**Kick-off: electric unmanned helicopter for survey work**

Our survey customers map power lines and quarries from small sites. They need a battery-electric unmanned helicopter that carries a laser scanner and returns with usable data. We plan 100 a year.

**Payload.** 4.5 kg. The scanner takes 3.5 kg: 152 mm wide, about 300 mm long, hung from four M5 threads at 84 x 60 mm. It must see the ground below and to both sides. The other 1 kg is a downward camera, recorder, video unit and computer. The aircraft also needs its own stabilised camera that looks all round, from level to straight down.

**Flight.** At least 30 minutes of hover with full payload. Take-off mass under 25 kg, the limit of our customers' permits. If the motor or its supply fails, the pilot must still be able to steer it down.

**Landing.** It must take a touchdown at 1.5 m/s, with the rotor carrying two thirds of the weight, and keep its shape.

**Site and transport.** No more than 3.1 m long over turning rotors. With blades folded it must fit a van bay of 2.4 x 1.0 x 0.9 m. Batteries are changed in the field without tools. It works outdoors in dry weather up to 35 °C.

**Cost.** Aim for 15,000 dollars to build without the survey payload, and no more than 20,000 dollars for all tooling.

**Our shop.** We are a machine shop. We cannot make carbon plate, carbon tube or hollow laminates.

Please come back with a layout, the loads you designed for, and a plain list of what is met, missed or still to be tested.

The designer's answer:

**Mass decides the loads**

The permit limit gives a budget of 24.9 kg. Adding up the pieces in materials this shop can work gives about 28.5 kg, so I size the drive for the heavier figure and report the excess below.

The swept length has to hold two discs and a gap. A 2,290 mm main rotor, a 408 mm tail rotor and shafts 1,427 mm apart make 2,776 mm, with 78 mm between the discs. At 28.5 kg the rotor lifts 280 N and moves air at 5.3 m/s, an ideal 1.47 kW. At a figure of merit of 0.65 that is 2.26 kW, or 20.5 N m at 1,050 rpm. The hub's design lift is 520 N.

**Three blades on flap pins**

Two blades would need an 83 mm chord for the same area, and each root would carry half as much pull again. I take three of 55 mm. A blade of about 0.37 kg, balancing 0.54 m out, pulls 0.37 x 0.54 x 110² = 2.4 kN. The grips are rated for 3.2 kN. The 5 mm bolt shank then sees 3,200 / (2 x 19.6) = 82 MPa in double shear.

Each blade is a steel nose spar and a spruce core between 0.3 mm carbon-cloth skins, which are open lay-ups. The steel brings the balance forward. Each spindle flaps on a 6 mm pin against a polyurethane ring, and a thrust bearing takes the pull.

Turning a blade to 20° at speed takes about 0.0001 x 110² x sin 20° x cos 20° = 0.39 N m, or 14 N on its 28 mm arm. A swashplate servo gives 1.1 N m continuously on a 17 mm horn, or 65 N.

**Eleven to one in two stages**

A 320 KV motor is light but must turn at 11,670 rpm. One belt stage from an 18-tooth pulley would need 200 teeth, a wheel 318 mm across against a body 190 mm wide. So an 18 to 50 belt drives a layshaft, and an 18-tooth pinion drives a 72-tooth gear on the mast. With 2.7 N m at the motor and 95 % efficiency the rotor gets 28 N m, against the 20.5 needed.

The motor shaft has a third bearing beyond its pulley. Gears and shafts are 42CrMo4. Lift passes from the mast through the gear hub and a sleeve into the motor plate's bearing, then through the upper frames, the bearing plate and two deck beams into the side lattices.

**Steering without the motor**

A separate tail motor would be simpler, but it stops with its supply. I drive the tail from the mast gear through a second pinion and a quarter-turned belt inside the boom, at 5,250 rpm. Two sprag clutches in the layshaft pulley let the rotor run on. They hold 18 N m together, against 3.6 x 50 / 18 = 10 N m at peak. The servos have their own converters, backed by a small pack.

At 28 N m the tail must push 28 / 1.427 = 20 N. Its two blades ask an estimated 16 N of the pushrod at full pitch; the servo gives 0.5 N m / 17 mm = 29 N.

**Two legs and a fin**

Skids running aft would stand beside the scanner and block its side view. I use two splayed legs ahead of it and a ventral fin as third foot.

The rated touchdown puts an estimated 380 N on a leg. With the foot splayed, the lever to the pad is about 0.35 m, so 133 N m acts. A 5 mm strip 49 mm wide, less two 5.5 mm holes, would see 133,000 / 158 mm³ = 840 MPa, and the holes' rims would just reach 1,300. So it widens to 62 mm at its screws: 133,000 / 212 mm³ = 630 MPa, and about 970 at the rims. The extra width ends 60 mm below the knee, which keeps the leg nearly as soft. Titanium grade 2 yields at 275 MPa. 42CrMo4 at 45 HRC yields near 1,300 MPa and stores more than twice the energy of 7075 for its volume. It is bent annealed at R12.5, then hardened and tempered on a form.

The fin's share bends the 55 x 1 mm aluminium boom. The tail's own inertia takes part of the blow. An estimated 286 N m left at the rear clamp, over 2,249 mm³, would be 127 MPa against 240, but at the clamp's slit the skin would just reach yield. A 1 mm aluminium sleeve, bonded inside the boom there, raises the section to 4,235 mm³ and brings the 127 MPa down to 68.

**A body that opens**

Two 6 mm aluminium lattices, milled from plate, carry the loads; thin laminate covers screw into them flush. The upper frames are 3 mm G10, because the boom's clamps load their window corners beyond what phenolic laminate holds. The scanner hangs behind the lower bay under a ribbed shelf, and the batteries reach forward to balance it.

Four bought 6S 22 Ah packs hold 1,954 Wh. Two sit on each tray, which slides in through the rear hatch and is held by a thumb screw.

The tooling limit rules out injection moulds at 100 a year. The aerial lead's trough, gear pan, grilles and turret shells are printed in PA12 powder. Canopy and fin are rotomoulded in PA6, whose simple moulds suit large hollow shapes. Laminate is routed, and round pieces are turned.

**Camera turret**

Two hollow-shaft gimbal motors turn a ball whose front is a smoked dome. Pan is endless through a slip ring; tilt runs from 20° up to 90° down. If a 0.6 kg ball balances within 5 mm, it asks 0.03 N m of a motor rated at 0.15.

**Leads**

Heavy leads run from the packs through a 125 A fuse and an arming plug to the speed controller in the nose. The plug stands out of the hatch; pulling it stops the motor and leaves the servos alive. The aerial's lead has a trough under the boom's crown, clear of the belt. The pushrod keeps to a quarter of the boom that neither belt run passes.

**Building and servicing**

The lattices are joined first, then floors, payload, shelf and deck. The shafts are lowered in mesh into the gear pan, and the motor plate closes over them. Boom, tail, turret and nose electronics follow. The canopy goes over the mast before the head is built, and the blades come last. The price is service: a belt or gear change means removing head, canopy, swashplate and mast cap and lifting the motor plate, and for the tail belt opening the tail case too.

**Check against the brief**

- Payload 4.5 kg, scanner threads and view: met, but only above the permitted take-off mass. The scanner's 3.5 kg hang from four M5 screws at 84 x 60 mm, and 1 kg rides in the lower bay. The scan window, 317 to 345 mm behind the mast, lies aft of legs and lower body and ahead of the fin.
- Camera, all round and level to straight down: met ahead and to the sides, except for the strip that each leg hides; missed aft, where the lower body hides everything above about 40° down. May the pilot turn the aircraft to look aft? If not, the turret must hang below the belly, on longer legs and a longer fin.
- Take-off mass under 25 kg: missed. The budget is 24.9 kg, the estimate 28.5 kg. Metal and solid laminate where carbon would be lighter cost the difference. It must lose 3.6 kg: lattices, floors, deck, upper frames, canopy and legs bought in as carbon with metal inserts for the threads, the boom as carbon tube with no thinner a wall and no less stiffness, and smaller packs, since a lighter aircraft needs less power. The carbon saves an estimated 2.5 kg, 1 kg of it in the legs; packs for the same 33 minutes at 24.9 kg save 7.9 x (1 - (24.9 / 28.5)^1.5) = 1.4 kg. That 3.9 kg leaves little in hand, so whether it is enough has to be worked out part by part, with the carbon legs and boom sized anew for the touchdown, and the carbon adds to the build cost and the tooling.
- Hover 30 minutes: to be tested. 80 % of 1,954 Wh at about 2.8 kW gives 33 minutes.
- Steering after motor failure: provided for; to be tested in flight.
- Touchdown at 1.5 m/s: to be tested by drop. The knee's edge is estimated at no more than 1,020 MPa and the rims of the leg's screw holes at 970, against 1,300. With its sleeve, the boom's skin at the rear clamp's slit is estimated at 240 x 2,249 / 4,235 = 127 MPa against 240. Near 2 m/s the belly box would touch the ground.
- Length over rotors 3.1 m: met, 2.78 m.
- Van bay 2.4 x 1.0 x 0.9 m: met, about 2.1 x 0.9 x 0.7 m folded.
- Battery change without tools: met, with thumb screws and plugs.
- 35 °C: to be tested. Two canopy grilles let air to motor and controller.
- Build cost and tooling: not costed, so neither the 15,000 dollars to build nor the 20,000 for tooling is shown. Both have to be added up, piece by piece and mould by mould, before release. Bought servos, bearings and belts, printed PA12 and simple moulds serve them.

One more weak spot: the boom's first upright mode is estimated at 18 to 20 Hz, and the rotor turns at 17.5 Hz. The first aircraft needs a tap test, and the governor must be set clear of the result.

**Still too heavy for the permit**

The model that follows has neither the lighter parts nor a turret below the belly. The excess mass and the missing costing hold up its release; the view aft waits for your answer.

design.py (build123d, millimetres) builds the pieces and their assembly, and ends with product, the parts list, where each made piece names the folder of its shop programs. Its other words: bodies: what moves as one, the first standing still; joins: how the copies of a body hold; joints: a tree, each at 0 in the pose drawn; loops: pins that close a linkage; couples: gears, screws, belts and cables; cables: drawn only; order: each copy with the way it comes from, and how far; show: about six seconds of the product at work; bends: pressed aside as the other moves; yearly: how many are made in a year; spec: the ratings, loads, sizes and flows of such a product; drives: what moves each axis; tools: tool points with their payload. Part 1 of 6:

FILE: design.py
import functools
import math
from bisect import bisect

from build123d import *

# Sizes are in the aircraft's axes, with the boom level. The nose points to -y and the aircraft's left is +x; the mast stands at x = y = 0. Side views list (y, z).
# Every screw in metal that has no locknut is set with medium threadlocker.
# Legs, belly box and blade spars are too large for the tumbler: break their cut edges 0.3 by hand before painting, the legs' before bending.

PITCHES = {2: 0.4, 2.5: 0.45, 3: 0.5, 4: 0.7, 5: 0.8, 8: 1.25}  # ISO coarse threads
CLEAR = {2: 2.4, 2.5: 2.9, 3: 3.4, 4: 4.5, 5: 5.5}
LEAD_IN, PLAY, PRESS, SLIP, GLUE_LINE = 0.4, 0.04, 0.01, 0.01, 0.1
X, Y, Z = Vector(1, 0, 0), Vector(0, 1, 0), Vector(0, 0, 1)
SIDES = (1, -1)  # left, right

SIDE_X, LATTICE_T, PANEL_T, PANEL_GAP, PANEL_R, LEDGE, LEDGE_BOSS = 95, 6, 2, 0.3, 4, 5, 12
BAY_X, DECK_Z, PLATE_T = SIDE_X - LATTICE_T, 392, 3
LATTICE = [(164, DECK_Z), (231, 308), (226, 295), (112, 295), (106, 282), (-103, 282), (-164, 166), (-279, 166), (-298, 184), (-298, 202), (-262, 272), (-172, DECK_Z)]
STRAP_SLOTS, STRAP_SLOT = [(70, 304), (-82, 304)], (38, 6.5)
PANELS = {  # outline, screws
    "middle": ([(161, 384), (-74, 384), (-111, 313), (126, 313)], [(150, 377), (41, 377), (-69, 377), (-99, 320), (11, 320), (121, 320)]),
    "rear": ([(165, 377), (212, 312), (134, 312)], [(166, 361), (197, 319), (147, 319)]),
    "front": ([(-84, 384), (-156, 384), (-233, 298), (-127, 298)], [(-95, 377), (-152, 377), (-217, 305), (-132, 305)]),
    "lower": ([(-166, 229), (-261, 229), (-284, 177), (-192, 177)], [(-177, 222), (-256, 222), (-273, 184), (-197, 184)]),
    "nose": ([(-249, 276), (-301, 276), (-301, 188), (-286, 188)], [(-269, 248), (-292, 196)])}
TRUSS = [(106, 297), (-117, 297), (-187, 164), (32, 164), (26, 181), (16, 181), (66, 282), (106, 282)]
TRUSS_WINDOWS = [[(-7, 282), (-105, 282), (-158, 181), (-58, 181)], [(31, 282), (22, 282), (-28, 183), (-19, 183)]]
BAR, BAR_HOLES_X, TRUSS_STAY = 10, 40, (-144, 233)
FLOOR_BARS = [(97, 289), (-9, 289), (-115, 289)]
RAIL_Z, RAIL_H, RAIL_W, RAIL_ENDS, RAIL_STEP_Y, RAIL_SCREWS_Y, RAIL_NOSE_SCREW_Y = 172, 12, 10, (-275, 24), -150, (14, -22, -60, -115), -176
FLOOR_Z, FLOOR_ENDS, FLOOR_SCREW_X, FLOOR_SCREWS_Y, BOX_SCREWS_Y = RAIL_Z - RAIL_H / 2 - PLATE_T, (-277, 80), BAY_X - RAIL_W / 2, (-265, -140), (-90, -4)
BOX_W, BOX_Y, BOX_BOTTOM, BOX_T, BOX_R, BOX_WAY = 138, (-114, 78), 93, 1, 1.5, (-35, 155)
BOX_ANGLE, BOX_RIB_Y, RIVET_D, RIVET_IN, RIVETS_Z = (12, 1, 60), -22, 2, 6.5, (-24, 0, 24)
DECK_SCREWS_Y, DECK_NOSE, DECK_SHOULDER_Y, DECK_TOP = (-140, -40, 60, 150), (60, -290), -170, DECK_Z + PLATE_T
DECK_BEAMS_Y, DECK_BEAM, DECK_BEAM_SCREW = (-60, 115), (16, 14), (4, 380.8)  # two beams take the rotor's loads from the bearing plate to the lattices
DECK_WINDOWS = [(0, -220, 34, 84), (0, 27, 36, 144), (-64, -128, 30, 92), (-55, 25, 28, 130)]  # middle and size, under the canopy
DECK_WAYS, BATTERY_WAYS, FLOOR_WAYS = [(0, -118), (0, -156)], [(0, -136)], [(48, -95), (-22, 56)]  # cable ways
WAY_D, WAY_BORE, WAY_LIP, CAMERA_HOLE_D = 25, 19, (31, 2), 50
CLIP, CLIP_BORE, FRAME_CLIPS_Y, FRAME_CLIP_Z, DECK_CLIPS = (12, 20, 1.5), 7, (-20, 45), 443.5, [(70, -22), (61, 110)]
REAR_PANEL_ENDS, SWITCH_AT, SWITCH_UP, BATTEN_L, BATTEN_Y, BATTEN_HOLES = (1.5, 105), (63, 41), 28, 70, 55, (-28, 0, 28)  # on the hatch, y runs down the slope
SHELF_Y, SHELF_Z, SHELF_T, SHELF_SKIN, SHELF_FLOOR, SHELF_RIB = (109, 346), 274, 6, 1, 1.5, 10
HANGER = [(226, 308), (137, 308), (137, 295), (163, 295), (174, 272), (273, 272), (271, 283)]
HANGER_UPPER, HANGER_LOWER = [(221, 301), (187, 301), (151, 301)], [(y, SHELF_Z + SHELF_T / 2) for y in (265, 224, 183)]

LEG_T, LEG_R, LEG_TOP, LEG_KNEE_Z, LEG_HEEL_X, LEG_TOE_X = 5, 12.5, 278, 232, 398, 433
LEG_ROOT_Y, LEG_FOOT_Y, LEG_SCREWS = (-254, -205), (-375, -343), [(-214, 253), (-244, 253)]
LEG_PAD = (6.5, 60)  # extra width on each side at the screws, and how far below the knee it ends
LANDING_PUSH = 380  # newtons from each lattice into its leg in a touchdown at 1.5 m/s
NOSE_UP = 2.1  # it stands on the rear edges of its feet and on the fin
STANCE = Pos(0, LEG_FOOT_Y[1], 0) * Rot(-NOSE_UP, 0, 0) * Pos(0, -LEG_FOOT_Y[1], 0)
LEG_BEAM_Z, LEG_BEAM_WINDOW, FLOOR_POST_H = (247, 279), (130, 20, 6), 15  # two upright beams take the pull of the screws and the push of the pads

# Batteries, payloads and avionics, all bought
BATTERY_FLOOR_TOP, BATTERY_FLOOR_END = FLOOR_BARS[0][1] + BAR / 2 + PLATE_T, 226
# Two packs in series are strapped on each of two trays. A tray slides in through the hatch until its nose lies under a stop, and a thumb screw holds its tail.
PACK, PACK_X, PACKS_FRONT, PACK_STOP, PACK_Z, STRAPS_Y, STRAP = (62, 195, 75), 55.5, -283, (30, 26, 6), BATTERY_FLOOR_TOP + PLATE_T, (-250, -120, -30, 100), (20, 1.2)
PACKS_Y = [PACKS_FRONT + PACK[1] / 2 + k * (PACK[1] + PACK_STOP[1]) for k in range(2)]
TRAY_W, TRAY_ENDS, TRAY_SCREW_Y, TRAY_FINGER, TRAY_WINDOW, TRAY_STOP, TRAY_LIP, STRAP_WAY, STRAP_SINK = 66, (-296, 208), 170, (193, 20), (42, 88, 10), (44, 14, 10), 7, (8, 26, 2.1), 1.3
FLOOR_WINDOWS_Y, FLOOR_WINDOW, TRAY_NUT = (-180, -62, 44), (46, 84, 10), (8.7, 2, 6.4, 1.5)  # the nut's body and its shank
FUSE_BLOCK, FUSE_Y, FUSE_SCREWS = (30, 70, 24), 30, ((0, -25), (0, 25))
HATCH_POST_W, HATCH_POST_Y, HATCH_POST_WALLS, HATCH_SCREWS_Y = 30, 136, (2.5, 7), (38, 96)
HATCH_POST_HEAD, HATCH_POST_FOOT = [(-7, 152), (7, 152)], [(0, 148), (0, 210)]
PLUG, PLUG_Y, PLUG_SINK, PLUG_SCREWS, PACK_PLUG_AT = (11, 22), 67, 4.5, [(0, -16), (0, 16)], (150, 345)  # the arming plug stands out of the hatch, behind the mast and under the boom
HATCH_PLUG, HATCH_PLUG_AT = (10, 8, 12), (163, 368)
SCANNER_Y, SCANNER_W, SCANNER_Z, SCANNER_AXIS_Z = (163, 297), 152, (130, 264), 193
SCANNER_IMU = (98, 104, 12, 157)  # diameter, front, radius of its edge, underside
SCANNER_SCREWS = [(x, y) for x in (-42, 42) for y in (205, 265)]
COMPUTER_Y, UNIT_SCREWS = -15, [(x, y) for x in (-35, 35) for y in (-30, 30)]
CAMERA, CAMERA_AT, SURVEY_SCREWS = (78, 59, 14), (0, -158), [(x, y) for x in (-23, 23) for y in (-23, 23)]  # diameter, height, radius of its shoulder
RECORDER_AT, RECORDER_UP, RECORDER_RING, RECORDER_BARREL, RECORDER_FOOT, RECORDER_SCREWS = (-53, -82), 30, (50, 10), (38, 41), (20, 36, 9), [(0, -12), (0, 12)]
VIDEO_UNIT, VIDEO_UNIT_R, VIDEO_UNIT_AT, VIDEO_UNIT_SCREWS = (72, 92, 62), 22, (0, -62), ((0, -25), (0, 25))
AUTOPILOT_AT, BACKUP_AT, PAD_T = (64, -105), (-54, -228), 3
AUTOPILOT_PORTS = [(x, y) for x in (-13, 0, 13) for y in (-27, -9, 9, 27)]
POWER_PLUGS = {"Packs": (-23, 18), "Hatch": (-23, 1), "Servo board": (-23, -17), "Autopilot": (23, 18), "Scanner": (23, 6), "Computer": (23, -6), "Turret": (23, -18)}
SERVO_PLUGS = {"Tail servo": (24, 34), "Rear servo": (24, 11), "Right servo": (24, -12), "Left servo": (24, -35), "Power board": (-23, -40.5), "Backup pack": (-8, -54), "Signals": (0, 54)}
SERVO_BOARD, SERVO_BOARD_AT, SERVO_BOARD_HOLES = (58, 116, 1.6), (-64, -128), [(x, y) for x in (-21, 21) for y in (-53, 53)]
BOARD, BOARD_Y, BOARD_HOLES, BOARD_POST_H = (56, 76, 1.6), -215, [(x, y) for x in (-23, 23) for y in (-33, 33)], 10
ESC, ESC_AT, ESC_SLOPE, ESC_SCREWS, ESC_TRAY_L, ESC_BLOCKS = (56, 112, 30), (-304, 464), 34, [(x, y) for x in (-20, 20) for y in (-40, 40)], 142, (-65, 65)

# Upper frame
FRAME_X, MOTOR_PLATE_Z, MOTOR_PLATE_T, BEARING_PLATE_T, SERVO_DISC_R = 30, 500, 8, 10, 62
MOTOR_PLATE_TOP = MOTOR_PLATE_Z + MOTOR_PLATE_T
FRAME = [(222, DECK_TOP), (-294, DECK_TOP), (-294, 382), (-422, 382), (-422, 398), (-372, 420), (-250, 504), (-238, 508.5), (-60, 508.5), (-60, 498), (60, 498), (60, 510), (150, 510), (222, 460)]
FRAME_WINDOWS = [[(-54, 405.5), (54, 405.5), (54, 435), (-54, 435)], [(-112, 459), (-37, 459), (-37, 491), (-112, 491)], [(-20, 452), (70, 452), (70, 484), (-20, 484)],
                 [(-250, 410), (-110, 410), (-110, 447), (-150, 447), (-165, 484), (-215, 484)], [(-330, 408), (-272, 408), (-245, 470), (-330, 415)]]
BEARING_PLATE_Y, BEARING_PLATE_SIDE_Y, BEARING_PLATE_SINK, BEARING_PLATE_SCREWS = (-92, 124), (-85, -45, 60, 104), 4.2, [(s * 22, y) for y in DECK_BEAMS_Y for s in SIDES]
MOTOR_PLATE_Y, MOTOR_PLATE_SIDE_Y = (-176, 92), (-170, -80, 66, 85)
BLOCK_HOLES_X, DECK_BLOCK = 12, (-275, DECK_TOP + BAR / 2)
NOSE_PLATE_Y, NOSE_PLATE_T, NOSE_SCREW_Y = (-420, -326), 10, -392

# Main drive: a belt from the motor to the layshaft, a pinion to the mast gear, a second pinion to the tail belt
MODULE, GEAR_TEETH, PINION_TEETH, BACKLASH, GEAR_Z, GEAR_FACE, GEAR_WEB, GEAR_PILOT, GEAR_SCREW_R = 1.5, 72, 18, 0.15, 416, (-6, 10), 3, 20, 18
GEAR_RECESS, GEAR_HOLE_D, GEAR_HOLE_R = 96, 18, 36
PINION_Y, MOTOR_Y = MODULE * (GEAR_TEETH + PINION_TEETH) / 2, -127
MOTOR_BELT, TAIL_BELT = (5, 0.57, 1.9), (3, 0.38, 1.2)  # GT 5M and HTD 3M: pitch, pitch line over the pulley, thickness of the back
MOTOR_PULLEY, LAY_PULLEY, DRIVE_PULLEY, TAIL_PULLEY, MOTOR_BELT_W, TAIL_BELT_W, MOTOR_BELT_Z = 18, 50, 25, 20, 25, 9, 475
MOTOR_D, MOTOR_H, MOTOR_SHAFT, MOTOR_SCREW_R, MOTOR_SLIDE, MOTOR_Z = 70, 62, 8, 15, 3, MOTOR_PLATE_TOP + 1
MOTOR_HUB, MOTOR_SCREW_Z, MOTOR_SET_SCREWS, LAY_RECESS = (18, 14, 20.5), 17.5, (0, 90), (42, 68, 10)  # the motor pulley's hub, from the middle of the belt
MOUNT, MOUNT_BOSS, MOUNT_SCREWS = (58, 76, 5), 42, [(x, y) for x in (-24, 24) for y in (-33, 33)]
BRIDGE_POSTS, BRIDGE_POST_H, BRIDGE_T, BRIDGE_D = [(-24, -4), (24, -4), (0, -26)], 35, 8, 27
MAST_D, MAST_Z, GEAR_BOLT_Z, HUB_BOLT_Z, CROSS_HOLE, SHAFT_FOOT_Z, SHAFT_HEAD_Z = 12, (398, 640), 441, 633, 5, DECK_TOP + BEARING_PLATE_T, MOTOR_PLATE_Z - 1
MAST_BEARING, RING_BEARING, CLUTCH = (12, 24, 6), (25, 37, 7), (12, 32, 10)  # 6901, 6805, CSK12
FOOT_BEARING, SHAFT_BEARING, MOTOR_BEARING = (10, 26, 8), (10, 22, 6), (8, 19, 6)  # 6000, 6900, 698
GEAR_HUB = [(15, SHAFT_FOOT_Z, GEAR_Z + GEAR_FACE[0]), (46, GEAR_Z + GEAR_FACE[0], GEAR_Z), (GEAR_PILOT - PLAY, GEAR_Z, 448)]
MAST_SLEEVE = [(15, 448, MOTOR_PLATE_Z)]
PINION_D, PINION_Z, DRIVE_SEAT_Z = MODULE * (PINION_TEETH + 2), (GEAR_Z + GEAR_FACE[0] - 1, GEAR_Z + GEAR_FACE[1] + 1), 433.6
LAYSHAFT = [(10 + PRESS / 2, SHAFT_FOOT_Z - FOOT_BEARING[2], SHAFT_FOOT_Z), (15, SHAFT_FOOT_Z, PINION_Z[0]), (PINION_D, *PINION_Z), (15, PINION_Z[1], MOTOR_BELT_Z - 10), (12 + 2 * PRESS, MOTOR_BELT_Z - 10, SHAFT_HEAD_Z),
            (10 + PRESS / 2, SHAFT_HEAD_Z, SHAFT_HEAD_Z + SHAFT_BEARING[2])]
TAIL_DRIVE_SHAFT = [*LAYSHAFT[:3], (15, PINION_Z[1], DRIVE_SEAT_Z), (12, DRIVE_SEAT_Z, SHAFT_HEAD_Z), LAYSHAFT[-1]]
PAN_WALL, PAN_ROOM, PAN_Z, LID_HOLE, PAN_LUGS, LID_SCREW = 1.5, 1.5, (PINION_Z[0] - 1, PINION_Z[1] + 1), 16, (24, 72), (50, 36)
SENSOR_D, SENSOR_L, SENSOR_GAP, SENSOR_Z = 8, 22, 1, sum(PINION_Z) / 2
FLAT_DEPTH = 0.5

# Rotor head. The rotor turns clockwise seen from above; one blade points aft.
# Each blade flaps on a pin in the hub against a rubber damper, feathers on its spindle and lags on its bolt.
ROTOR_RPM, BLADE_PULL, TAIL_BLADE_PULL = 1050, 3200, 500
HEAD_Z, BLADES, BLADE_PITCH, COLLECTIVE = 650, (90, 210, 330), 4, (-4, 14)
HUB_R, HUB_W, HUB_H, HUB_NECK, HUB_NECK_Z, HUB_FLATS, HUB_SLIT = 20, 20, 20, 21, 620, 19, (1, 19)
FLAP_R, FLAP, DROOP, FLAP_BUSH, FLAP_POCKET, DAMPER_GAP, DAMPER_T, DAMPER_BORE = 12.5, (-3, 8), 1, (6, 8, 6), (8, 15, 15), 3, 3.4, 11.6
ROOT_BEARING, GRIP_BEARING, THRUST_BEARING, END_FLOAT = (10, 19, 5), (8, 16, 5), (8, 16, 5), 0.1  # 6800, 688, F8-16M
GRIP_BEARINGS, THRUST_AT, SHIM_T, GRIP_ARM_FLAT, GRIP_ARM_SCREWS, FORK_AT, FORK_GAP, FORK_FLATS, BLADE_BOLT_R = (43.5, 66), 71.5, 0.5, 10.5, (53, 62), 82, 12, 23, 98
SPINDLE = [(12, 6.2, HUB_R + DAMPER_GAP), (17.5, HUB_R + DAMPER_GAP, 42), (12.5, 42, GRIP_BEARINGS[0]), (ROOT_BEARING[0] - SLIP, GRIP_BEARINGS[0], 58),
           (GRIP_BEARING[0] - SLIP, 58, THRUST_AT + THRUST_BEARING[2] + END_FLOAT)]  # diameter, from, to, along the blade
GRIP, GRIP_END_R = [(22, 43, 73), (24, 73, 111)], 8
ROOT_SEAT, GRIP_SEAT = ROOT_BEARING[1] - PRESS, GRIP_BEARING[1] - PRESS
GRIP_BORE = [(ROOT_SEAT, 43, 48.5), (16.5, 48.5, 49.5), (10.5, 49.5, 65), (13.5, 65, 66), (GRIP_SEAT, 66, GRIP[-1][2])]
LINK_AT, ARM_T, ARM_PAD = (2, 28), 6, 3.5  # along the blade, toward its leading edge: beside the mast, so that the pitch follows a third of the flap angle
ROTOR_R, CHORD, CHORD_AHEAD, ROOT_W, ROOT_T, ROOT_ENDS, BLADE_FOLD = 1145, 54, 18, 24, 5, (116, 160), 105
# A blade is a steel spar, which is its root and its nose weight, and a spruce core, between two skins of carbon cloth in epoxy. It balances at a quarter of its chord.
SPAR_W, SCARF_END, SPAR_BEVELS = 5, 220, [(0.5, 45), (1.1, 16)]  # height at the leading edge, angle
BLADE_SHARES, BLADE_SECTION = (0, 0.1, 0.25, 0.5, 0.75, 1), (2.5, 3, 3.2, 2.7, 1.7, 0.35)  # from the spar aft: shares of the core's width, half thicknesses
BLADE_ROWS = [(124, (2.5, 2.5, 2.5, 2.4, 2.2, 2)), (ROOT_ENDS[1], (2.5, 2.5, 2.4, 2, 1.3, 0.4)), (SCARF_END, BLADE_SECTION), (ROTOR_R, BLADE_SECTION)]
SKIN_T, SKIN_FOIL, SKIN_SPAN = 0.3, (CHORD + 0.8, CHORD_AHEAD + 0.5, 6.5), (SCARF_END, ROTOR_R)  # inside the skins: chord, its share ahead of the bolt, thickness
BLADE_BUSH, BLADE_BOLT = [(8.1, 0.1, ROOT_T / 2), (ROOT_W, ROOT_T / 2, (FORK_GAP - PLAY) / 2)], 5  # two bushes fill the fork and carry the bolt up to the cheeks
BOLTS = {"Blade bolt": (BLADE_BOLT, 22, 4, 27), "Hub bolt": (CROSS_HOLE, 17, 5, 28), "Gear bolt": (CROSS_HOLE, 17, 5, 28), "Tail blade bolt": (3, 12.5, 3, 18)}  # plain shank and its length, thread, whole length
BLADE_NUT = (6, 3.2, 7, 0.6)  # all-metal locknut: across flats, height, its flange's diameter and thickness
BALL, SMALL_BALL = (6, 2.5, 3.8, 4.5, 2.6, 9, 2.8), (5.5, 2, 3, 4.3, 2.5, 8, 2.2)  # ball, screw, neck, stand-off, top, eye, eye width
ROD_END_L, ROD_D, ROD_THREAD = 14, 3, 7

# Swashplate, driver and servos
KEEPER_R = 20.8  # three screw heads hold the bearing's outer ring, a circlip its inner ring
SWASH_Z, SWASH_RISE, SWASH_R, SWASH_AT, SPHERE = 566, 10, 36, (90, 210, 330), (12, 18, 22, 10, 7)  # GE12: bore, sphere, outside, widths
LINK_R, LINK_LEAD = math.hypot(*LINK_AT), math.degrees(math.atan2(LINK_AT[1], LINK_AT[0]))
DRIVER_AT, DRIVER_HINGE, DRIVER_ELBOW, DRIVER_LUG, DRIVER_PIN, COLLAR_D, COLLAR_H, COLLAR_SLIT = BLADES[0] - LINK_LEAD - 60, (13, 597), (28, 600), 5, 3, 17, 6, 2.2
SERVO, SERVO_EARS, SERVO_EAR_T, SERVO_HOLES, SERVO_UP, SERVO_AXIS = (40.4, 20, 36.7), 55, 2.5, (49.5, 10), 9, 10.1  # standard size
SPLINE_D, SPLINE_TOP, HORN, HORN_Z = 5.9, 15.4, 17, (12.4, 16.4)
SERVO_Z, BRACKET, LEAD_NOTCH, SERVO_BALL_Z, SERVO_SWING = 526, (58, 34, 6), (3.5, 4.2), HORN_Z[1] + BALL[3], 35
CAP_Z, CAP_T, GUIDE_Y, GUIDE, GUIDE_SLOT, GUIDE_ROLLER = MOTOR_PLATE_TOP + BRACKET[1], 8, 50, (18, 6, 590), (546, 586), (4, 6, 18)

# Boom, fin and tail rotor, whose upper blade moves aft. The boom slides in its clamps to tighten the belt.
BOOM_Z, BOOM_D, BOOM_WALL, BOOM_Y = 440, 55, 1, (128, 1384)
CLAMPS_Y, CLAMP_T, CLAMP_SCREWS_Z, CLAMP_EAR, SLIT = (136, 212), 12, (402, 412), (16, BOOM_D / 2 + 7), 3.2
CLAMP_EAR_H, CLAMP_SHOULDER, CLAMP_R = 10, (FRAME_X - 1, 22), 2
RINGS_Y, RING_AF, RING_T, RADIO_Z, RADIO_D, RADIO_Y, WHIP = (296, 404), 68, 6, 356, 36, (288, 410), [(439, 358), (491, 243)]
FIN_WALL, GNSS_Y, GNSS_D, GNSS_Z, WING_SPAN, BOOM_WAY_Y, BOOM_WAY_D = 2, 767, 44, (472, 484), 136, 500, 12
BOOM_KEY, BOOM_SLIDE, CONDUIT, CONDUIT_L = (3, 16), 4, (4, 4.4, 1.4), 350  # a pin in the front clamp keeps the boom from turning
BOOM_SLEEVE_Y = (187, 237)  # under the rear clamp
FIN_ROWS = [  # the inner skin: height, leading edge, trailing edge, half thickness, fullness
    (40, 768, 822, 6, 2.2), (200, 663, 761, 11, 2.2), (340, 570, 707, 17, 2.2), (375, 545, 695, 19, 2.3), (397, 521, 699, 22, 2.6), (412, 481, 721, 24, 3.5), (425, 448, 736, 27, 5),
    (440, 440, 739, 29, 6), (455, 444, 738, 26.5, 5), (467, 458, 728, 21, 3.6), (476, 489, 699, 15, 2.8), (483, 526, 649, 8, 2.3), (486, 552, 614, 3.5, 2.1)]
FIN_Y, FIN_SADDLE_Z, FIN_DUCT = (447, 725), 400, 5
TAIL_Y, TAIL_X, TAIL_ANGLE, TAIL_R, TAIL_CHORD, TAIL_AHEAD, TAIL_BLADE_T, TAIL_PITCH = 1427, -43.5, 45, 204, 28, 8, 3.4, (-15, 25)
TAIL_TIP_R = 5
TAIL_RING_D, TAIL_BLANK_D, TAIL_RING_Y, TAIL_SPIGOT, TAIL_LUG_Y, TAIL_PLATE_X, TAIL_SCREWS = 61, 69, BOOM_Y[1] + 8, 20, 1405, 12, [(1400, BOOM_Z + s * 8.5) for s in SIDES]
TAIL_PLATE_END, TAIL_PLATE_Z, ROLLER_AT, TAIL_KEY_Y = 1441, (BOOM_Z - 14, BOOM_Z + 17), (1436, BOOM_Z + 12.9), BOOM_Y[1] - TAIL_SPIGOT / 2
TAIL_SHAFT_D, TAIL_BEARING, TAIL_GRIP_BEARING, TAIL_THRUST_BEARING, SLIDER_BEARING, ROLLER, FLANGE = 6, (6, 12, 4), (5, 10, 3), (5, 10, 4), (8, 12, 3.5), (3, 10, 4), 0.8  # MF126, MR105, F5-10M, MF128, 623
TAIL_SHAFT_X, TAIL_HUB_D = (TAIL_X - 6, 16), 12
TAIL_GRIP_BEARINGS, TAIL_THRUST_AT, TAIL_FORK_AT, TAIL_FORK_GAP, TAIL_FLATS, TAIL_BOLT_R, TAIL_ROOT_W, TAIL_ROOT_T, TAIL_ROOT_ENDS = (7.5, 15.7), 19, 27, 10.2, 13, 36.5, 15, 7, (46, 70)
TAIL_SKIN_FOIL, TAIL_SKIN_SPAN = (TAIL_CHORD + 4 * GLUE_LINE, TAIL_AHEAD + GLUE_LINE, TAIL_BLADE_T + 2 * GLUE_LINE), (TAIL_ROOT_ENDS[1], TAIL_R - TAIL_TIP_R)
TAIL_SPINDLE = [(TAIL_HUB_D, 0, 6.5), (6.5, 6.5, 7.5), (TAIL_GRIP_BEARING[0] - SLIP, 7.5, TAIL_THRUST_AT + TAIL_THRUST_BEARING[2] + END_FLOAT)]
TAIL_GRIP, TAIL_SPINDLE_THREAD = [(14, 7.2, 43)], (3, 8)
TAIL_SEAT, TAIL_GRIP_SEAT, SLIDER_SEAT = TAIL_BEARING[1] - PRESS, TAIL_GRIP_BEARING[1] - PRESS, SLIDER_BEARING[1] - PRESS
TAIL_GRIP_BORE = [(TAIL_GRIP_SEAT, 7.2, 10.5), (8.5, 10.5, 11), (5.6, 11, 15.2), (8.5, 15.2, 15.7), (TAIL_GRIP_SEAT, 15.7, TAIL_GRIP[0][2])]
TAIL_BUSH, TAIL_BOLT = [(5.1, 0.1, TAIL_ROOT_T / 2), (12, TAIL_ROOT_T / 2, (TAIL_FORK_GAP - PLAY) / 2)], BOLTS["Tail blade bolt"][0]
TAIL_BALL_AT, TAIL_LINK_L, TAIL_LINK_W, SPIDER_T = (13, TAIL_FLATS / 2 + SMALL_BALL[3]), 12, 4, 5
SPIDER_X = TAIL_X + TAIL_LINK_L
# The flanges of two bearings shut the slider's ring in. A forked bellcrank pushes it above and below the shaft, so that the slider cannot cock.
SLIDER = [(SLIDER_BEARING[0] + PRESS / 2, -2.5, 10), (9.4, 10, 11)]  # from the spider's middle, inboard
SLIDER_BEARINGS = (SLIDER[0][2] - 2 * SLIDER_BEARING[2], SLIDER[0][2])
SLIDER_RING, SLIDER_RING_D, SLIDER_SLOT = (SLIDER_BEARINGS[0] + FLANGE, SLIDER_BEARINGS[1] - FLANGE), 15.2, (7.8, 10.6)
CRANK_X, CRANK_Y, CRANK_Z, CRANK_T, SOCKET, CRANK_BALL_AT = SPIDER_X + 8.5, 1401, BOOM_Z - 18, 5, (8, 2.6), (8.2, 1406)
CRANK_TOP, CRANK_GAP, CRANK_WEB, CRANK_PIVOT, CRANK_FILLET, FORK_PIN = (11, 14), 9, (4, 6, 17), 4, 4.2, (2.5, 6)  # the upper arm over the shaft; the web's thickness, and its ends behind the pivot
TAIL_SERVO_AT, TAIL_SERVO_SWING, PUSHROD_D, PUSHROD_BORE, PUSHROD_GUIDE_Y, PUSHROD_WAY_D = (103, 441), (-19, 11), 6, 4, GNSS_Y, 8

# Turret.
TURRET_AT, YOKE_R, YOKE_TOP, YOKE_GAP, YOKE_ARCH, BALL_R, SHELL_WALL, COVER_TOP, COVER_LAND = (0, -374, 247), 74, 100, 52, 42, 73, 2.5, 64, 1
DOME_Y, DOME_T, DOME_LIP = -8, 2, 5  # the ball's front is a smoked dome, bonded flush in a rebate
GIMBAL_MOTOR, STATOR_SCREW_R, ROTOR_SCREW_R, GIMBAL_BORE = (60, 20), 22, 11, 12.6
BUFFERS, BUFFER, TURRET_TILT = [(x, y) for x in (-20, 20) for y in (-32, 32)], (10, 15), (-20, 90)
COVER_SCREWS, COVER_PEG, COVER_PEG_D, CAMERA_SCREWS = [(-22, 56), (22, 56)], (0, -36), 4, [(21, 21), (-21, -21)]

# Canopy: sections fan out from CANOPY_CENTRE, and the two sets of rows meet in the cheeks' crease.
# A row is (angle from aft, reach of the ridge, the flank's half width halfway out and under the ridge, flatness of the crown).
CANOPY_CENTRE, CANOPY_WAIST, CANOPY_SHOULDER, CREASE = (-368, 260), 104, 13, (45, 487, 125, 137, 2.5)
CHEEK_ROWS = [(5, 700, 80, 10, 3.6), (14, 690, 92, 30, 3.5), (19, 673, 102, 58, 3.4), (24, 642, 111, 84, 3.2), (29, 612, 117, 106, 3), (34, 579, 121, 122, 2.8), (40, 530, 124, 133, 2.6), CREASE]
NOSE_ROWS = [CREASE, (50, 443, 116, 121, 2.5), (55, 402, 112, 116, 2.5), (62, 353, 111, 113, 2.5), (72, 294, 110, 108, 2.5), (86, 237, 109, 101, 2.6), (104, 191, 106, 95, 2.8), (122, 168, 102, 90, 3),
             (138, 155, 96, 82, 3.1), (152, 137, 88, 70, 3.2), (165, 109, 79, 55, 3.2), (176, 83, 72, 43, 3.2)]
CANOPY_WALL = 1.5
CANOPY_CHIN_Z, CANOPY_TAIL_Y = 283, 274
CANOPY_EDGE = [(-256, CANOPY_CHIN_Z), (-182, 395), (60, 407), (243, 398), (CANOPY_TAIL_Y, 450)]
CANOPY_EDGE_R = (3, 95, 400, 12)
HEM_X, HEM_ANGLE, HEM_SPLAY = 102, 20, (2, 3)  # a flat band tucks in to the lower edge, which widens upward and aft
CHIN_FACET, CANOPY_SKIRT = (-459, 40), 10  # the facet under the nose: its foot and its lean
MAST_HOLE_D, CANOPY_SLIT = 76, 14
SLIT_COVER = ((19, 39.5), 26, 1)  # inside the ridge: angles, width, thickness
UPPER_VENT, LOWER_VENT = (-257, -63, 112, 5), (-395, -272, 74, 4)  # front, rear, width, rows
VENT_RIM, VENT_R, VENT_BAR, VENT_DEPTH, VENT_PROUD, VENT_LIP = 5, 14, 1.6, 4, 2.5, 9
CANOPY_POSTS = [(-334, 390), (147, 490)]
GROMMET_HOLE, GROMMET_D, GROMMET_L, GROMMET_LIP, POST_D, POST_FLATS, POST_THREAD = 9, 11.5, (4.8, 8.5), 1.4, 8.5, (7, 6), (4, 12.5)  # the rear grommets are longer, as the wall slants there
POST_ENDS = (106.5, 83)  # x at which the front and the rear posts end

# Wing screw M4 x 16, DIN 316
WING_SCREW_D = 4  # thread's major diameter
WING_SCREW_PITCH = 0.7  # thread pitch, coarse
WING_SCREW_L = 16  # length under the boss
WING_SCREW_E = 20  # across the wings
WING_SCREW_H = 10.5  # height of the wings over the seat
WING_SCREW_M = 4.6  # height of the boss
WING_SCREW_D2 = 8  # boss diameter at the seat
WING_SCREW_D3 = 7  # boss diameter at the top
WING_SCREW_G = 2.3  # wing thickness at the middle plane

# Knurled thumb screw M4 x 12, DIN 464
THUMB_SCREW_D = 4  # thread diameter, major
THUMB_SCREW_L = 12  # length under the collar
THUMB_SCREW_HEAD = 16  # head diameter
THUMB_SCREW_K = 3.5  # height of the knurled disc
THUMB_SCREW_H = 9.5  # height over the seat, with the collar
THUMB_SCREW_COLLAR = 8  # collar diameter
THUMB_SCREW_N = 46  # grooves of the knurl

# Wave spring washer for a 22 mm bearing
WAVE_WASHER_OD = 21.6  # outer diameter
WAVE_WASHER_ID = 17.8  # inner diameter
WAVE_WASHER_T = 0.3  # sheet thickness
WAVE_WASHER_HIGH = 1.2  # working height, at which it presses with 30 N

# Shaft circlip DIN 471, 25 x 1.2
EXTERNAL_CIRCLIP_T = 1.2  # ring thickness
EXTERNAL_CIRCLIP_LUG = 4.4  # height of the lugs, across the ring
EXTERNAL_CIRCLIP_B = 3  # ring's width opposite the gap
EXTERNAL_CIRCLIP_HOLE = 2  # plier holes
EXTERNAL_CIRCLIP_WIDE = 4  # width of a lug, along the ring
EXTERNAL_CIRCLIP_GROOVE = 23.9  # groove diameter
EXTERNAL_CIRCLIP_GAP = 4.2  # gap between the lugs, fitted


def seat(point, way):
    """The place of a screw that bears on this point and runs this way."""
    return Plane(point, z_dir=-Vector(way)).location


def spot(place, *point):
    return (place * Pos(*point)).position


def heading(place, way):
    return spot(place, *way) - place.position


def polar(r, angle, z=0):
    return Vector(r * math.cos(math.radians(angle)), r * math.sin(math.radians(angle)), z)


def on_side(x, points):
    return [(x, y, z) for y, z in points]


def on_level(z, points, about=(0, 0)):
    return [(x + about[0], y + about[1], z) for x, y in points]


def holes(points, way, d, depth):
    with Locations(*[seat(p, way) for p in points]):
        Cylinder(d / 2, depth, align=(Align.CENTER, Align.CENTER, Align.MAX), mode=Mode.SUBTRACT)


def drilled(d, depth):
    """The end of a profile that follows a 118 degree drill."""
    return [(d / 2, -depth), (0, -depth - 0.3 * d)]


def spun(profile):
    return Solid.revolve(Face(Wire.make_polygon([(r, 0, z) for r, z in profile])), 360, Axis.Z)


def tapped(points, way, d, depth, spare=3):
    """Blind threads, with the tap drill some pitches deeper."""
    core = d - PITCHES[d]
    hole = spun([(0, 0), (d / 2, 0), (d / 2, -depth), (core / 2, -depth), *drilled(core, depth + spare * PITCHES[d])])
    add([seat(p, way) * hole for p in points], mode=Mode.SUBTRACT)


def tight(d):
    """The bore that presses on this diameter."""
    return d - 2 * PRESS


def bearing_seat(point, way, d, depth, through, sliding=False):
    """A press seat or a sliding one with its lead-in, and a smaller hole on through the shoulder."""
    r = (d + SLIP if sliding else tight(d)) / 2
    add(seat(point, way) * spun([(0, 0), (r + LEAD_IN, 0), (r, -LEAD_IN), (r, -depth), (through / 2, -depth), (through / 2, -20), (0, -20)]), mode=Mode.SUBTRACT)


def countersunk(points, way, d, depth):
    """Through holes for ISO 10642 screws."""
    hole = spun([(0, 0), (1.12 * d, 0), (CLEAR[d] / 2, CLEAR[d] / 2 - 1.12 * d), (CLEAR[d] / 2, -depth), (0, -depth)])
    add([seat(p, way) * hole for p in points], mode=Mode.SUBTRACT)


def spanner_flats(flats, a, b):
    """A hexagon on a round piece, between two heights."""
    with BuildSketch(Plane.XY.offset(a)) as scrap:
        Circle(flats)
        RegularPolygon(flats / 2, 6, major_radius=False, mode=Mode.SUBTRACT)
    extrude(scrap.sketch, amount=b - a, mode=Mode.SUBTRACT)


def stepped(steps, way=1, edge=0.3):
    """The (r, z) line along steps of (diameter, from, to), with its free edges broken; way is -1 for a bore, of which only the mouths are broken."""
    line = []
    for k, (d, a, b) in enumerate(steps):
        for z, other, inward in ((a, k - 1, 1), (b, k + 1, -1)):
            drop = (d - steps[other][0]) / 2 * (way > 0) if 0 <= other < len(steps) else 1
            c = min(edge, drop / 2)
            line += [(d / 2 - way * c, z), (d / 2, z + inward * c)][::inward] if drop > 0 else [(d / 2, z)]
    return line


def turned(outside, bore=None):
    """The half section of a turned piece."""
    if isinstance(bore, (int, float)):
        bore = [(bore, outside[0][1], outside[-1][2])]
    inner = stepped(bore, -1) if bore else [(0, outside[0][1]), (0, outside[-1][2])]
    with BuildSketch(Plane.XZ) as section:
        Polygon(*stepped(outside), *inner[::-1], align=None)
    return section.sketch


def outline(points, r=0, grow=0, plane=Plane.XY):
    """A polygon with rounded corners."""
    area = sum(a[0] * b[1] - a[1] * b[0] for a, b in zip(points, [*points[1:], points[0]]))
    with BuildSketch(plane) as shape:
        Polygon(*(points if area > 0 else points[::-1]), align=None)
        if grow:
            offset(amount=grow, kind=Kind.INTERSECTION)
        if r:
            fillet(shape.vertices(), r)
    return shape.sketch


def block(x, y, z, mode=Mode.ADD):
    """A box between two values on each axis."""
    with Locations((sum(x) / 2, sum(y) / 2, sum(z) / 2)):
        Box(abs(x[1] - x[0]), abs(y[1] - y[0]), abs(z[1] - z[0]), mode=mode)


def rod(a, b, d, mode=Mode.ADD):
    add(Solid.make_cylinder(d / 2, (Vector(b) - Vector(a)).length, Plane(a, z_dir=Vector(b) - Vector(a))), mode=mode)


def about(size):
    return (-size / 2, size / 2)


# Standard parts.
HEADS = {"ISO7380": {3: (5.7, 1.65, 2), 4: (7.6, 2.2, 2.5), 5: (9.5, 2.75, 3)}, "ISO4762": {2: (3.8, 2, 1.5), 2.5: (4.5, 2.5, 2), 3: (5.5, 3, 2.5), 4: (7, 4, 3), 5: (8.5, 5, 4)}, "TAPPING": {2.2: (4, 1.6, 1.3), 2.9: (5.5, 2.4, 1.8)}}
NUTS, WASHER, INSERT = {3: (5.5, 2.4, 4), 5: (8, 4.7, 6.2)}, (4.3, 9, 0.8), (4, 5, 6)


@functools.cache
def make_screw(name):
    kind, size = name.split()
    d, length = (float(v) for v in size.lstrip("M").split("x"))
    tip = [(d / 2, -length + 0.12 * d), (0.38 * d, -length), (0, -length)]
    with BuildPart() as screw:
        if kind == "ISO4026":
            top, key = 0, d / 2
            add(spun([(0, 0), (d / 2, 0), *tip]))
        elif kind == "ISO10642":
            top, key = 0, (d + 1) / 2
            add(spun([(0, 0), (1.12 * d, 0), (d / 2, -0.62 * d), *tip]))
        else:
            head, top, key = HEADS[kind][d]
            crown = [(0.45 * head, top), (head / 2, 0.9 * top)] if kind == "ISO4762" else [(0.24 * head, top), (0.38 * head, 0.7 * top), (head / 2, 0.15 * top)]
            add(spun([(0, top), *crown, (head / 2, 0), (d / 2, 0), *tip]))
        with BuildSketch(Plane.XY.offset(top)):
            RegularPolygon(key / 2, 6, major_radius=False)
        extrude(amount=-0.35 * d, mode=Mode.SUBTRACT)
    return screw.part


@functools.cache
def make_bolt(plain, shank, d, length):
    """A low-head bolt whose plain shank passes both shear planes."""
    head, _, key = HEADS["ISO4762"][d]
    top, r = 0.7 * d, (plain - PLAY / 2) / 2
    with BuildPart() as bolt:
        add(spun([(0, top), (0.45 * head, top), (head / 2, 0.9 * top), (head / 2, 0), (r, 0), (r, -shank), (d / 2, -shank), (d / 2, -length + 0.12 * d), (0.38 * d, -length), (0, -length)]))
        with BuildSketch(Plane.XY.offset(top)):
            RegularPolygon(key / 2, 6, major_radius=False)
        extrude(amount=-0.45 * d, mode=Mode.SUBTRACT)
    return bolt.part


@functools.cache
def make_blade_nut():
    flats, high, flange, t = BLADE_NUT
    with BuildPart() as nut:
        with BuildSketch():
            RegularPolygon(flats / 2, 6, major_radius=False)
        extrude(amount=high)
        rod((0, 0, 0), (0, 0, t), flange)
        Hole(BOLTS["Blade bolt"][2] / 2, high)
    return nut.part


@functools.cache
def make_dowel(d, length):
    with BuildPart() as dowel:
        Cylinder(d / 2, length, align=(Align.CENTER, Align.CENTER, Align.MIN))
        chamfer(dowel.edges().filter_by(GeomType.CIRCLE), 0.08 * d)
    return dowel.part


@functools.cache
def make_rivet():
    """As set, through two sheets that lie under z = 0."""
    r, grip = RIVET_D / 2, BOX_T + BOX_ANGLE[1]
    head = [(0, 1.2 * r), (0.8 * r, r), (1.4 * r, 0.6 * r), (1.75 * r, 0), (r, 0)]
    with BuildPart() as rivet:
        add(spun([*head, *[(x, -grip - z) for x, z in head[::-1]]]))
    return rivet.part


@functools.cache
def make_tray_nut():
    body, high, shank, deep = TRAY_NUT
    with BuildPart() as nut:
        add(make_ring(THUMB_SCREW_D, shank + 0.08, deep))  # the knurl that broaches the hole is drawn plain
        add(Pos(0, 0, -high) * make_ring(THUMB_SCREW_D, body, high))
    return nut.part


@functools.cache
def make_insert():
    bore, outside, long = INSERT
    with BuildPart() as insert:
        add(spun([(bore / 2, 0), (bore / 2, -long), (outside / 2, -long), (outside / 2, 0)]))
    return insert.part


@functools.cache
def make_wave_washer():
    wave, turns = (WAVE_WASHER_HIGH - WAVE_WASHER_T) / 2, [math.radians(10 * i) for i in range(36)]
    rims = [Edge.make_spline([(d / 2 * math.cos(a), d / 2 * math.sin(a), wave + wave * math.cos(3 * a)) for a in turns], periodic=True) for d in (WAVE_WASHER_ID, WAVE_WASHER_OD)]
    with BuildPart() as washer:
        extrude(Face.make_surface_from_curves(*rims), amount=WAVE_WASHER_T, dir=Z)
    return washer.part


@functools.cache
def make_thumb_screw():
    top = (Align.CENTER, Align.CENTER, Align.MAX)
    with BuildPart() as screw:
        with Locations((0, 0, THUMB_SCREW_H)):
            Cylinder(THUMB_SCREW_HEAD / 2, THUMB_SCREW_K, align=top)
        chamfer(screw.edges(), THUMB_SCREW_K * 0.12)
        with Locations((0, 0, THUMB_SCREW_H - THUMB_SCREW_K / 2)), PolarLocations(THUMB_SCREW_HEAD / 2, THUMB_SCREW_N):
            Box(0.6, 0.6, THUMB_SCREW_K, rotation=(0, 0, 45), mode=Mode.SUBTRACT)  # straight knurl
        with Locations((0, 0, THUMB_SCREW_H - THUMB_SCREW_K / 2)):
            Cylinder(THUMB_SCREW_COLLAR / 2, THUMB_SCREW_H - THUMB_SCREW_K / 2, align=top)
        Cylinder(THUMB_SCREW_D / 2, THUMB_SCREW_L, align=top)
        chamfer(screw.faces().sort_by(Axis.Z)[0].edges(), PITCHES[THUMB_SCREW_D] * 0.6)
    return screw.part


@functools.cache
def make_nut(d, locking=True):
    flats, high, over = NUTS[d]
    with BuildPart() as nut:
        with BuildSketch():
            RegularPolygon(flats / 2, 6, major_radius=False)
        extrude(amount=high)
        if locking:
            add(spun([(0, high), (0.47 * flats, high), (0.4 * flats, over), (0, over)]))
        Hole(d / 2, 10)
    return nut.part

@functools.cache
def make_ring(bore, outside, width, edge=0):
    with BuildPart() as ring:
        add(spun([(bore / 2, 0), (outside / 2, 0), (outside / 2, width), (bore / 2, width)]))
        if edge:
            chamfer(ring.edges().filter_by(GeomType.CIRCLE), edge)
    return ring.part


def raceway(size, gap=0):
    """The groove of a bearing's inner ring; the balls in it are drawn with the outer ring."""
    bore, outside, width = size
    r = bore / 2 + 0.16 * (outside - bore) + gap
    return [(r, 0.35 * width), (r - 0.09 * (outside - bore), 0.4 * width), (r - 0.09 * (outside - bore), 0.6 * width), (r, 0.65 * width)]


@functools.cache
def make_bearing_inner(size):
    with BuildPart() as ring:
        add(make_ring(size[0], size[0] + 0.32 * (size[1] - size[0]), size[2], 0.15))
        add(spun([*raceway(size), (size[1], size[2] / 2)]), mode=Mode.SUBTRACT)
    return ring.part


@functools.cache
def make_bearing_outer(size, flange=0):
    bore, outside, width = size
    seal, race = bore / 2 + 0.16 * (outside - bore) + 0.05, outside / 2 - 0.14 * (outside - bore)
    with BuildPart() as ring:
        add(spun([(seal, 0.3), (race, 0.3), (race, 0), (outside / 2 - 0.15, 0), (outside / 2, 0.15), (outside / 2, width - 0.15), (outside / 2 - 0.15, width), (race, width), (race, width - 0.3), (seal, width - 0.3),
                  *raceway(size, 0.05)[::-1]]))
        if flange:
            add(make_ring(outside - 0.4, outside + 2 * flange, flange))
    return ring.part


@functools.cache
def make_standoff(high, stud=0):
    with BuildPart() as standoff:
        with BuildSketch():
            RegularPolygon(2.75, 6, major_radius=False)
        extrude(amount=high)
        holes([(0, 0, high)], -Z, 3, 8 if stud else high)
        if stud:
            rod((0, 0, 0), (0, 0, -stud), 3)
    return standoff.part


def make_external_circlip_ring():
    inner = EXTERNAL_CIRCLIP_GROOVE / 2  # it sits on the groove's floor
    across = EXTERNAL_CIRCLIP_GAP / 2 + EXTERNAL_CIRCLIP_WIDE / 2  # from the middle to a plier hole
    with BuildPart() as ring:
        with BuildSketch() as flat:
            with Locations((0, 0.2 * EXTERNAL_CIRCLIP_B)):
                Circle(inner + 0.8 * EXTERNAL_CIRCLIP_B)  # off centre: the ring thins towards its lugs
            with Locations((-across, -0.6 * inner), (across, -0.6 * inner)):
                Rectangle(EXTERNAL_CIRCLIP_WIDE, inner + EXTERNAL_CIRCLIP_LUG, align=(Align.CENTER, Align.MAX))
            Circle(inner + EXTERNAL_CIRCLIP_LUG, mode=Mode.INTERSECT)
            Circle(inner, mode=Mode.SUBTRACT)
            Rectangle(EXTERNAL_CIRCLIP_GAP, inner + 2 * EXTERNAL_CIRCLIP_LUG, align=(Align.CENTER, Align.MAX), mode=Mode.SUBTRACT)
            fillet(flat.vertices(), 0.15 * EXTERNAL_CIRCLIP_B)
            down = math.sqrt((inner + EXTERNAL_CIRCLIP_LUG - EXTERNAL_CIRCLIP_HOLE) ** 2 - across**2)
            with Locations((-across, -down), (across, -down)):
                Circle(EXTERNAL_CIRCLIP_HOLE / 2, mode=Mode.SUBTRACT)  # for the pliers
        extrude(amount=EXTERNAL_CIRCLIP_T)
    return ring.part


@functools.cache
def make_cable_grommet():
    """For a plate that stands on z = 0."""
    (lip, t), bore, waist = WAY_LIP, WAY_BORE / 2, WAY_D / 2
    with BuildPart() as grommet:
        add(spun([(bore, -t), (lip / 2, -t), (lip / 2, 0), (waist, 0), (waist, PLATE_T), (lip / 2, PLATE_T), (lip / 2, PLATE_T + t), (bore, PLATE_T + t)]))
        fillet(grommet.edges().group_by(Axis.Z)[0] + grommet.edges().group_by(Axis.Z)[-1], 0.8)
    return grommet.part


@functools.cache
def make_cable_clip():
    """Its pad lies on z = 0, and the cables run along y."""
    with BuildPart() as clip:
        Box(*CLIP, align=(Align.CENTER, Align.CENTER, Align.MIN))
        with BuildSketch(Plane.XZ):
            with Locations((0, CLIP[2] + CLIP_BORE / 2 + 0.2)):
                Circle(CLIP_BORE / 2 + 1.2)
                Circle(CLIP_BORE / 2, mode=Mode.SUBTRACT)
        extrude(amount=4, both=True)
    return clip.part


# Lower frame. Side plates are built from x = 0 outward.
def side_plate(points, screws, r=PANEL_R, windows=(), t=PANEL_T):
    with BuildPart() as plate:
        extrude(outline(points, r, plane=Plane.YZ), amount=t, dir=X)
        for window in windows:
            extrude(outline(window, 2.5, plane=Plane.YZ), amount=t, dir=X, mode=Mode.SUBTRACT)
        holes(on_side(0, screws), X, CLEAR[3], t)
    return plate.part


@functools.cache
def make_panel(name):
    return side_plate(*PANELS[name])


@functools.cache
def make_truss():
    return side_plate(TRUSS, [*FLOOR_BARS, TRUSS_STAY, *[(y, RAIL_Z) for y in (*RAIL_SCREWS_Y, RAIL_NOSE_SCREW_Y)]], 3, TRUSS_WINDOWS)


@functools.cache
def make_shelf_hanger():
    return side_plate(HANGER, HANGER_UPPER + HANGER_LOWER, 3)


PANEL_SCREWS = [p for _, screws in PANELS.values() for p in screws] + [TRUSS_STAY]
THROUGH_SCREWS = [*FLOOR_BARS, (RAIL_NOSE_SCREW_Y, RAIL_Z)]
DECK_BEAM_SCREWS = [(y + s * DECK_BEAM_SCREW[0], DECK_BEAM_SCREW[1]) for y in DECK_BEAMS_Y for s in SIDES]


def lattice_window(points, screws):
    """Behind a panel, the lattice keeps a ledge and a boss for each screw."""
    with BuildSketch(Plane.YZ) as window:
        add(outline(points, grow=-LEDGE - PANEL_R))
        with Locations(*screws, *DECK_BEAM_SCREWS):
            Circle(LEDGE_BOSS / 2 + PANEL_R, mode=Mode.SUBTRACT)
        offset(amount=PANEL_R)
    return window.sketch


@functools.cache
def make_lattice_left():
    with BuildPart() as lattice:
        extrude(outline(LATTICE, 3, plane=Plane.YZ), amount=LATTICE_T, dir=X)
        face = Plane.YZ.offset(LATTICE_T)
        for points, _ in PANELS.values():  # rebates
            extrude(outline(points, PANEL_R + PANEL_GAP, PANEL_GAP, face), amount=PANEL_T, dir=-X, mode=Mode.SUBTRACT)
        extrude(outline([(120, TRUSS[0][1]), TRUSS[1], TRUSS[2], (TRUSS[2][0], 150), (120, 150)], 3.3, PANEL_GAP, face), amount=PANEL_T, dir=-X, mode=Mode.SUBTRACT)
        for name in ("middle", "rear", "front", "lower"):
            extrude(lattice_window(*PANELS[name]), amount=LATTICE_T, dir=X, mode=Mode.SUBTRACT)
        with BuildSketch(Plane.YZ):
            with Locations(*STRAP_SLOTS):
                SlotOverall(*STRAP_SLOT)
        extrude(amount=LATTICE_T, mode=Mode.SUBTRACT)
        holes(on_side(0, PANEL_SCREWS + HANGER_UPPER), X, 3, LATTICE_T)
        holes(on_side(0, THROUGH_SCREWS), X, CLEAR[3], LATTICE_T)
        countersunk(on_side(LATTICE_T - PANEL_T, DECK_BEAM_SCREWS), -X, 3, LATTICE_T)
        holes(on_side(0, LEG_SCREWS), X, CLEAR[5], LATTICE_T)
        tapped([(LATTICE_T / 2, y, DECK_Z) for y in DECK_SCREWS_Y], -Z, 3, 6, spare=2)
    return lattice.part


def make_lattice_right():
    return mirror(make_lattice_left(), Plane.YZ)


def square_bar(half, holes_x):
    with BuildPart() as bar:
        Box(2 * half, BAR, BAR)
        for s in SIDES:
            tapped([(s * half, 0, 0)], -s * X, 3, 8)
        holes([(s * holes_x, 0, BAR / 2) for s in SIDES], -Z, 3, BAR)
    return bar.part


@functools.cache
def make_cross_bar():
    return square_bar(BAY_X, BAR_HOLES_X)


@functools.cache
def make_deck_beam():
    with BuildPart() as beam:
        Box(2 * BAY_X, *DECK_BEAM)
        for s in SIDES:
            tapped([(s * BAY_X, y, DECK_BEAM_SCREW[1] - DECK_Z + DECK_BEAM[1] / 2) for y in about(2 * DECK_BEAM_SCREW[0])], -s * X, 3, 9)
        holes([(x, 0, DECK_BEAM[1] / 2) for x, _ in BEARING_PLATE_SCREWS[:2]], -Z, 4, DECK_BEAM[1])
    return beam.part


@functools.cache
def make_frame_block():
    return square_bar(FRAME_X, BLOCK_HOLES_X)


def make_post_block():
    with BuildPart() as bar:
        Box(2 * FRAME_X, BAR, BAR)
        side_threads([0], 0, 4)
    return bar.part


@functools.cache
def make_floor_rail():
    """From its inner face outward; turned over, it serves the other side."""
    wide = RAIL_W + LATTICE_T - PANEL_T
    with BuildPart() as rail:
        with BuildSketch() as plan:
            Polygon((0, RAIL_ENDS[0]), (RAIL_W, RAIL_ENDS[0]), (RAIL_W, RAIL_STEP_Y), (wide, RAIL_STEP_Y + 12), (wide, RAIL_ENDS[1]), (0, RAIL_ENDS[1]), align=None)
            fillet(plan.vertices().sort_by_distance((RAIL_W, RAIL_STEP_Y, 0))[0], 10)
        extrude(amount=RAIL_H / 2, both=True)
        holes([(0, y, 0) for y in (*RAIL_SCREWS_Y, RAIL_NOSE_SCREW_Y)], X, 3, wide)
        holes([(RAIL_W / 2, y, RAIL_H / 2) for y in FLOOR_SCREWS_Y + BOX_SCREWS_Y], -Z, 3, RAIL_H)
    return rail.part


def flat_plate(points, t, screws, ways=()):
    with BuildPart() as plate:
        extrude(outline(points, 3), amount=t, dir=Z)
        holes(on_level(0, screws), Z, CLEAR[3], t)
        if ways:
            holes(on_level(0, ways), Z, WAY_D, t)
    return plate.part


def both_sides(points):
    """A symmetric outline from its left half."""
    return [*points, *[(-x, y) for x, y in points[::-1]]]


def pairs(x, ys):
    return [(s * x, y) for y in ys for s in SIDES]


FLOOR_UNIT_SCREWS = [(x + at[0], y + at[1]) for at, points in ((CAMERA_AT, SURVEY_SCREWS), (RECORDER_AT, RECORDER_SCREWS)) for x, y in points]


def make_floor():
    plan = both_sides([(BAY_X, FLOOR_ENDS[0]), (BAY_X, RAIL_ENDS[1]), (BOX_W / 2, RAIL_ENDS[1]), (BOX_W / 2, FLOOR_ENDS[1])])
    with BuildPart() as floor:
        add(flat_plate(plan, PLATE_T, pairs(FLOOR_SCREW_X, FLOOR_SCREWS_Y + BOX_SCREWS_Y) + FLOOR_UNIT_SCREWS + [(x, y + COMPUTER_Y) for x, y in UNIT_SCREWS], FLOOR_WAYS))
        holes([(*CAMERA_AT, 0)], Z, CAMERA_HOLE_D, PLATE_T)  # the survey camera looks down
    return floor.part


TRAY_STOP_Y = PACKS_FRONT - TRAY_STOP[1]
TRAY_STOP_SCREWS = pairs(14, [(TRAY_STOP[1] - TRAY_LIP) / 2])
TRAY_STOP_FEET = [(x + u, y + v) for x, y in pairs(PACK_X, [TRAY_STOP_Y]) for u, v in TRAY_STOP_SCREWS]
BATTERY_FLOOR_SCREWS = pairs(BAR_HOLES_X, [LEG_SCREWS[1][0], *[y for y, _ in FLOOR_BARS]])


def make_battery_floor():
    side, inner = BAY_X - 0.3, PACK_X - TRAY_STOP[0] / 2
    plan = both_sides([(inner - TRAY_STOP[1], PACKS_FRONT), (inner, TRAY_STOP_Y), (side, TRAY_STOP_Y), (side, BATTERY_FLOOR_END)])
    with BuildPart() as floor:
        add(flat_plate(plan, PLATE_T, [(x, y + FUSE_Y) for x, y in FUSE_SCREWS] + [(x, y + VIDEO_UNIT_AT[1]) for x, y in VIDEO_UNIT_SCREWS] + TRAY_STOP_FEET + HATCH_POST_FOOT, BATTERY_WAYS))
        with BuildSketch():
            with Locations(*pairs(PACK_X, FLOOR_WINDOWS_Y)):
                RectangleRounded(*FLOOR_WINDOW)
        extrude(amount=PLATE_T, mode=Mode.SUBTRACT)
        holes(on_level(0, pairs(PACK_X, [TRAY_SCREW_Y])), Z, TRAY_NUT[2], PLATE_T)
        countersunk(on_level(PLATE_T, BATTERY_FLOOR_SCREWS), -Z, 3, PLATE_T)
    return floor.part
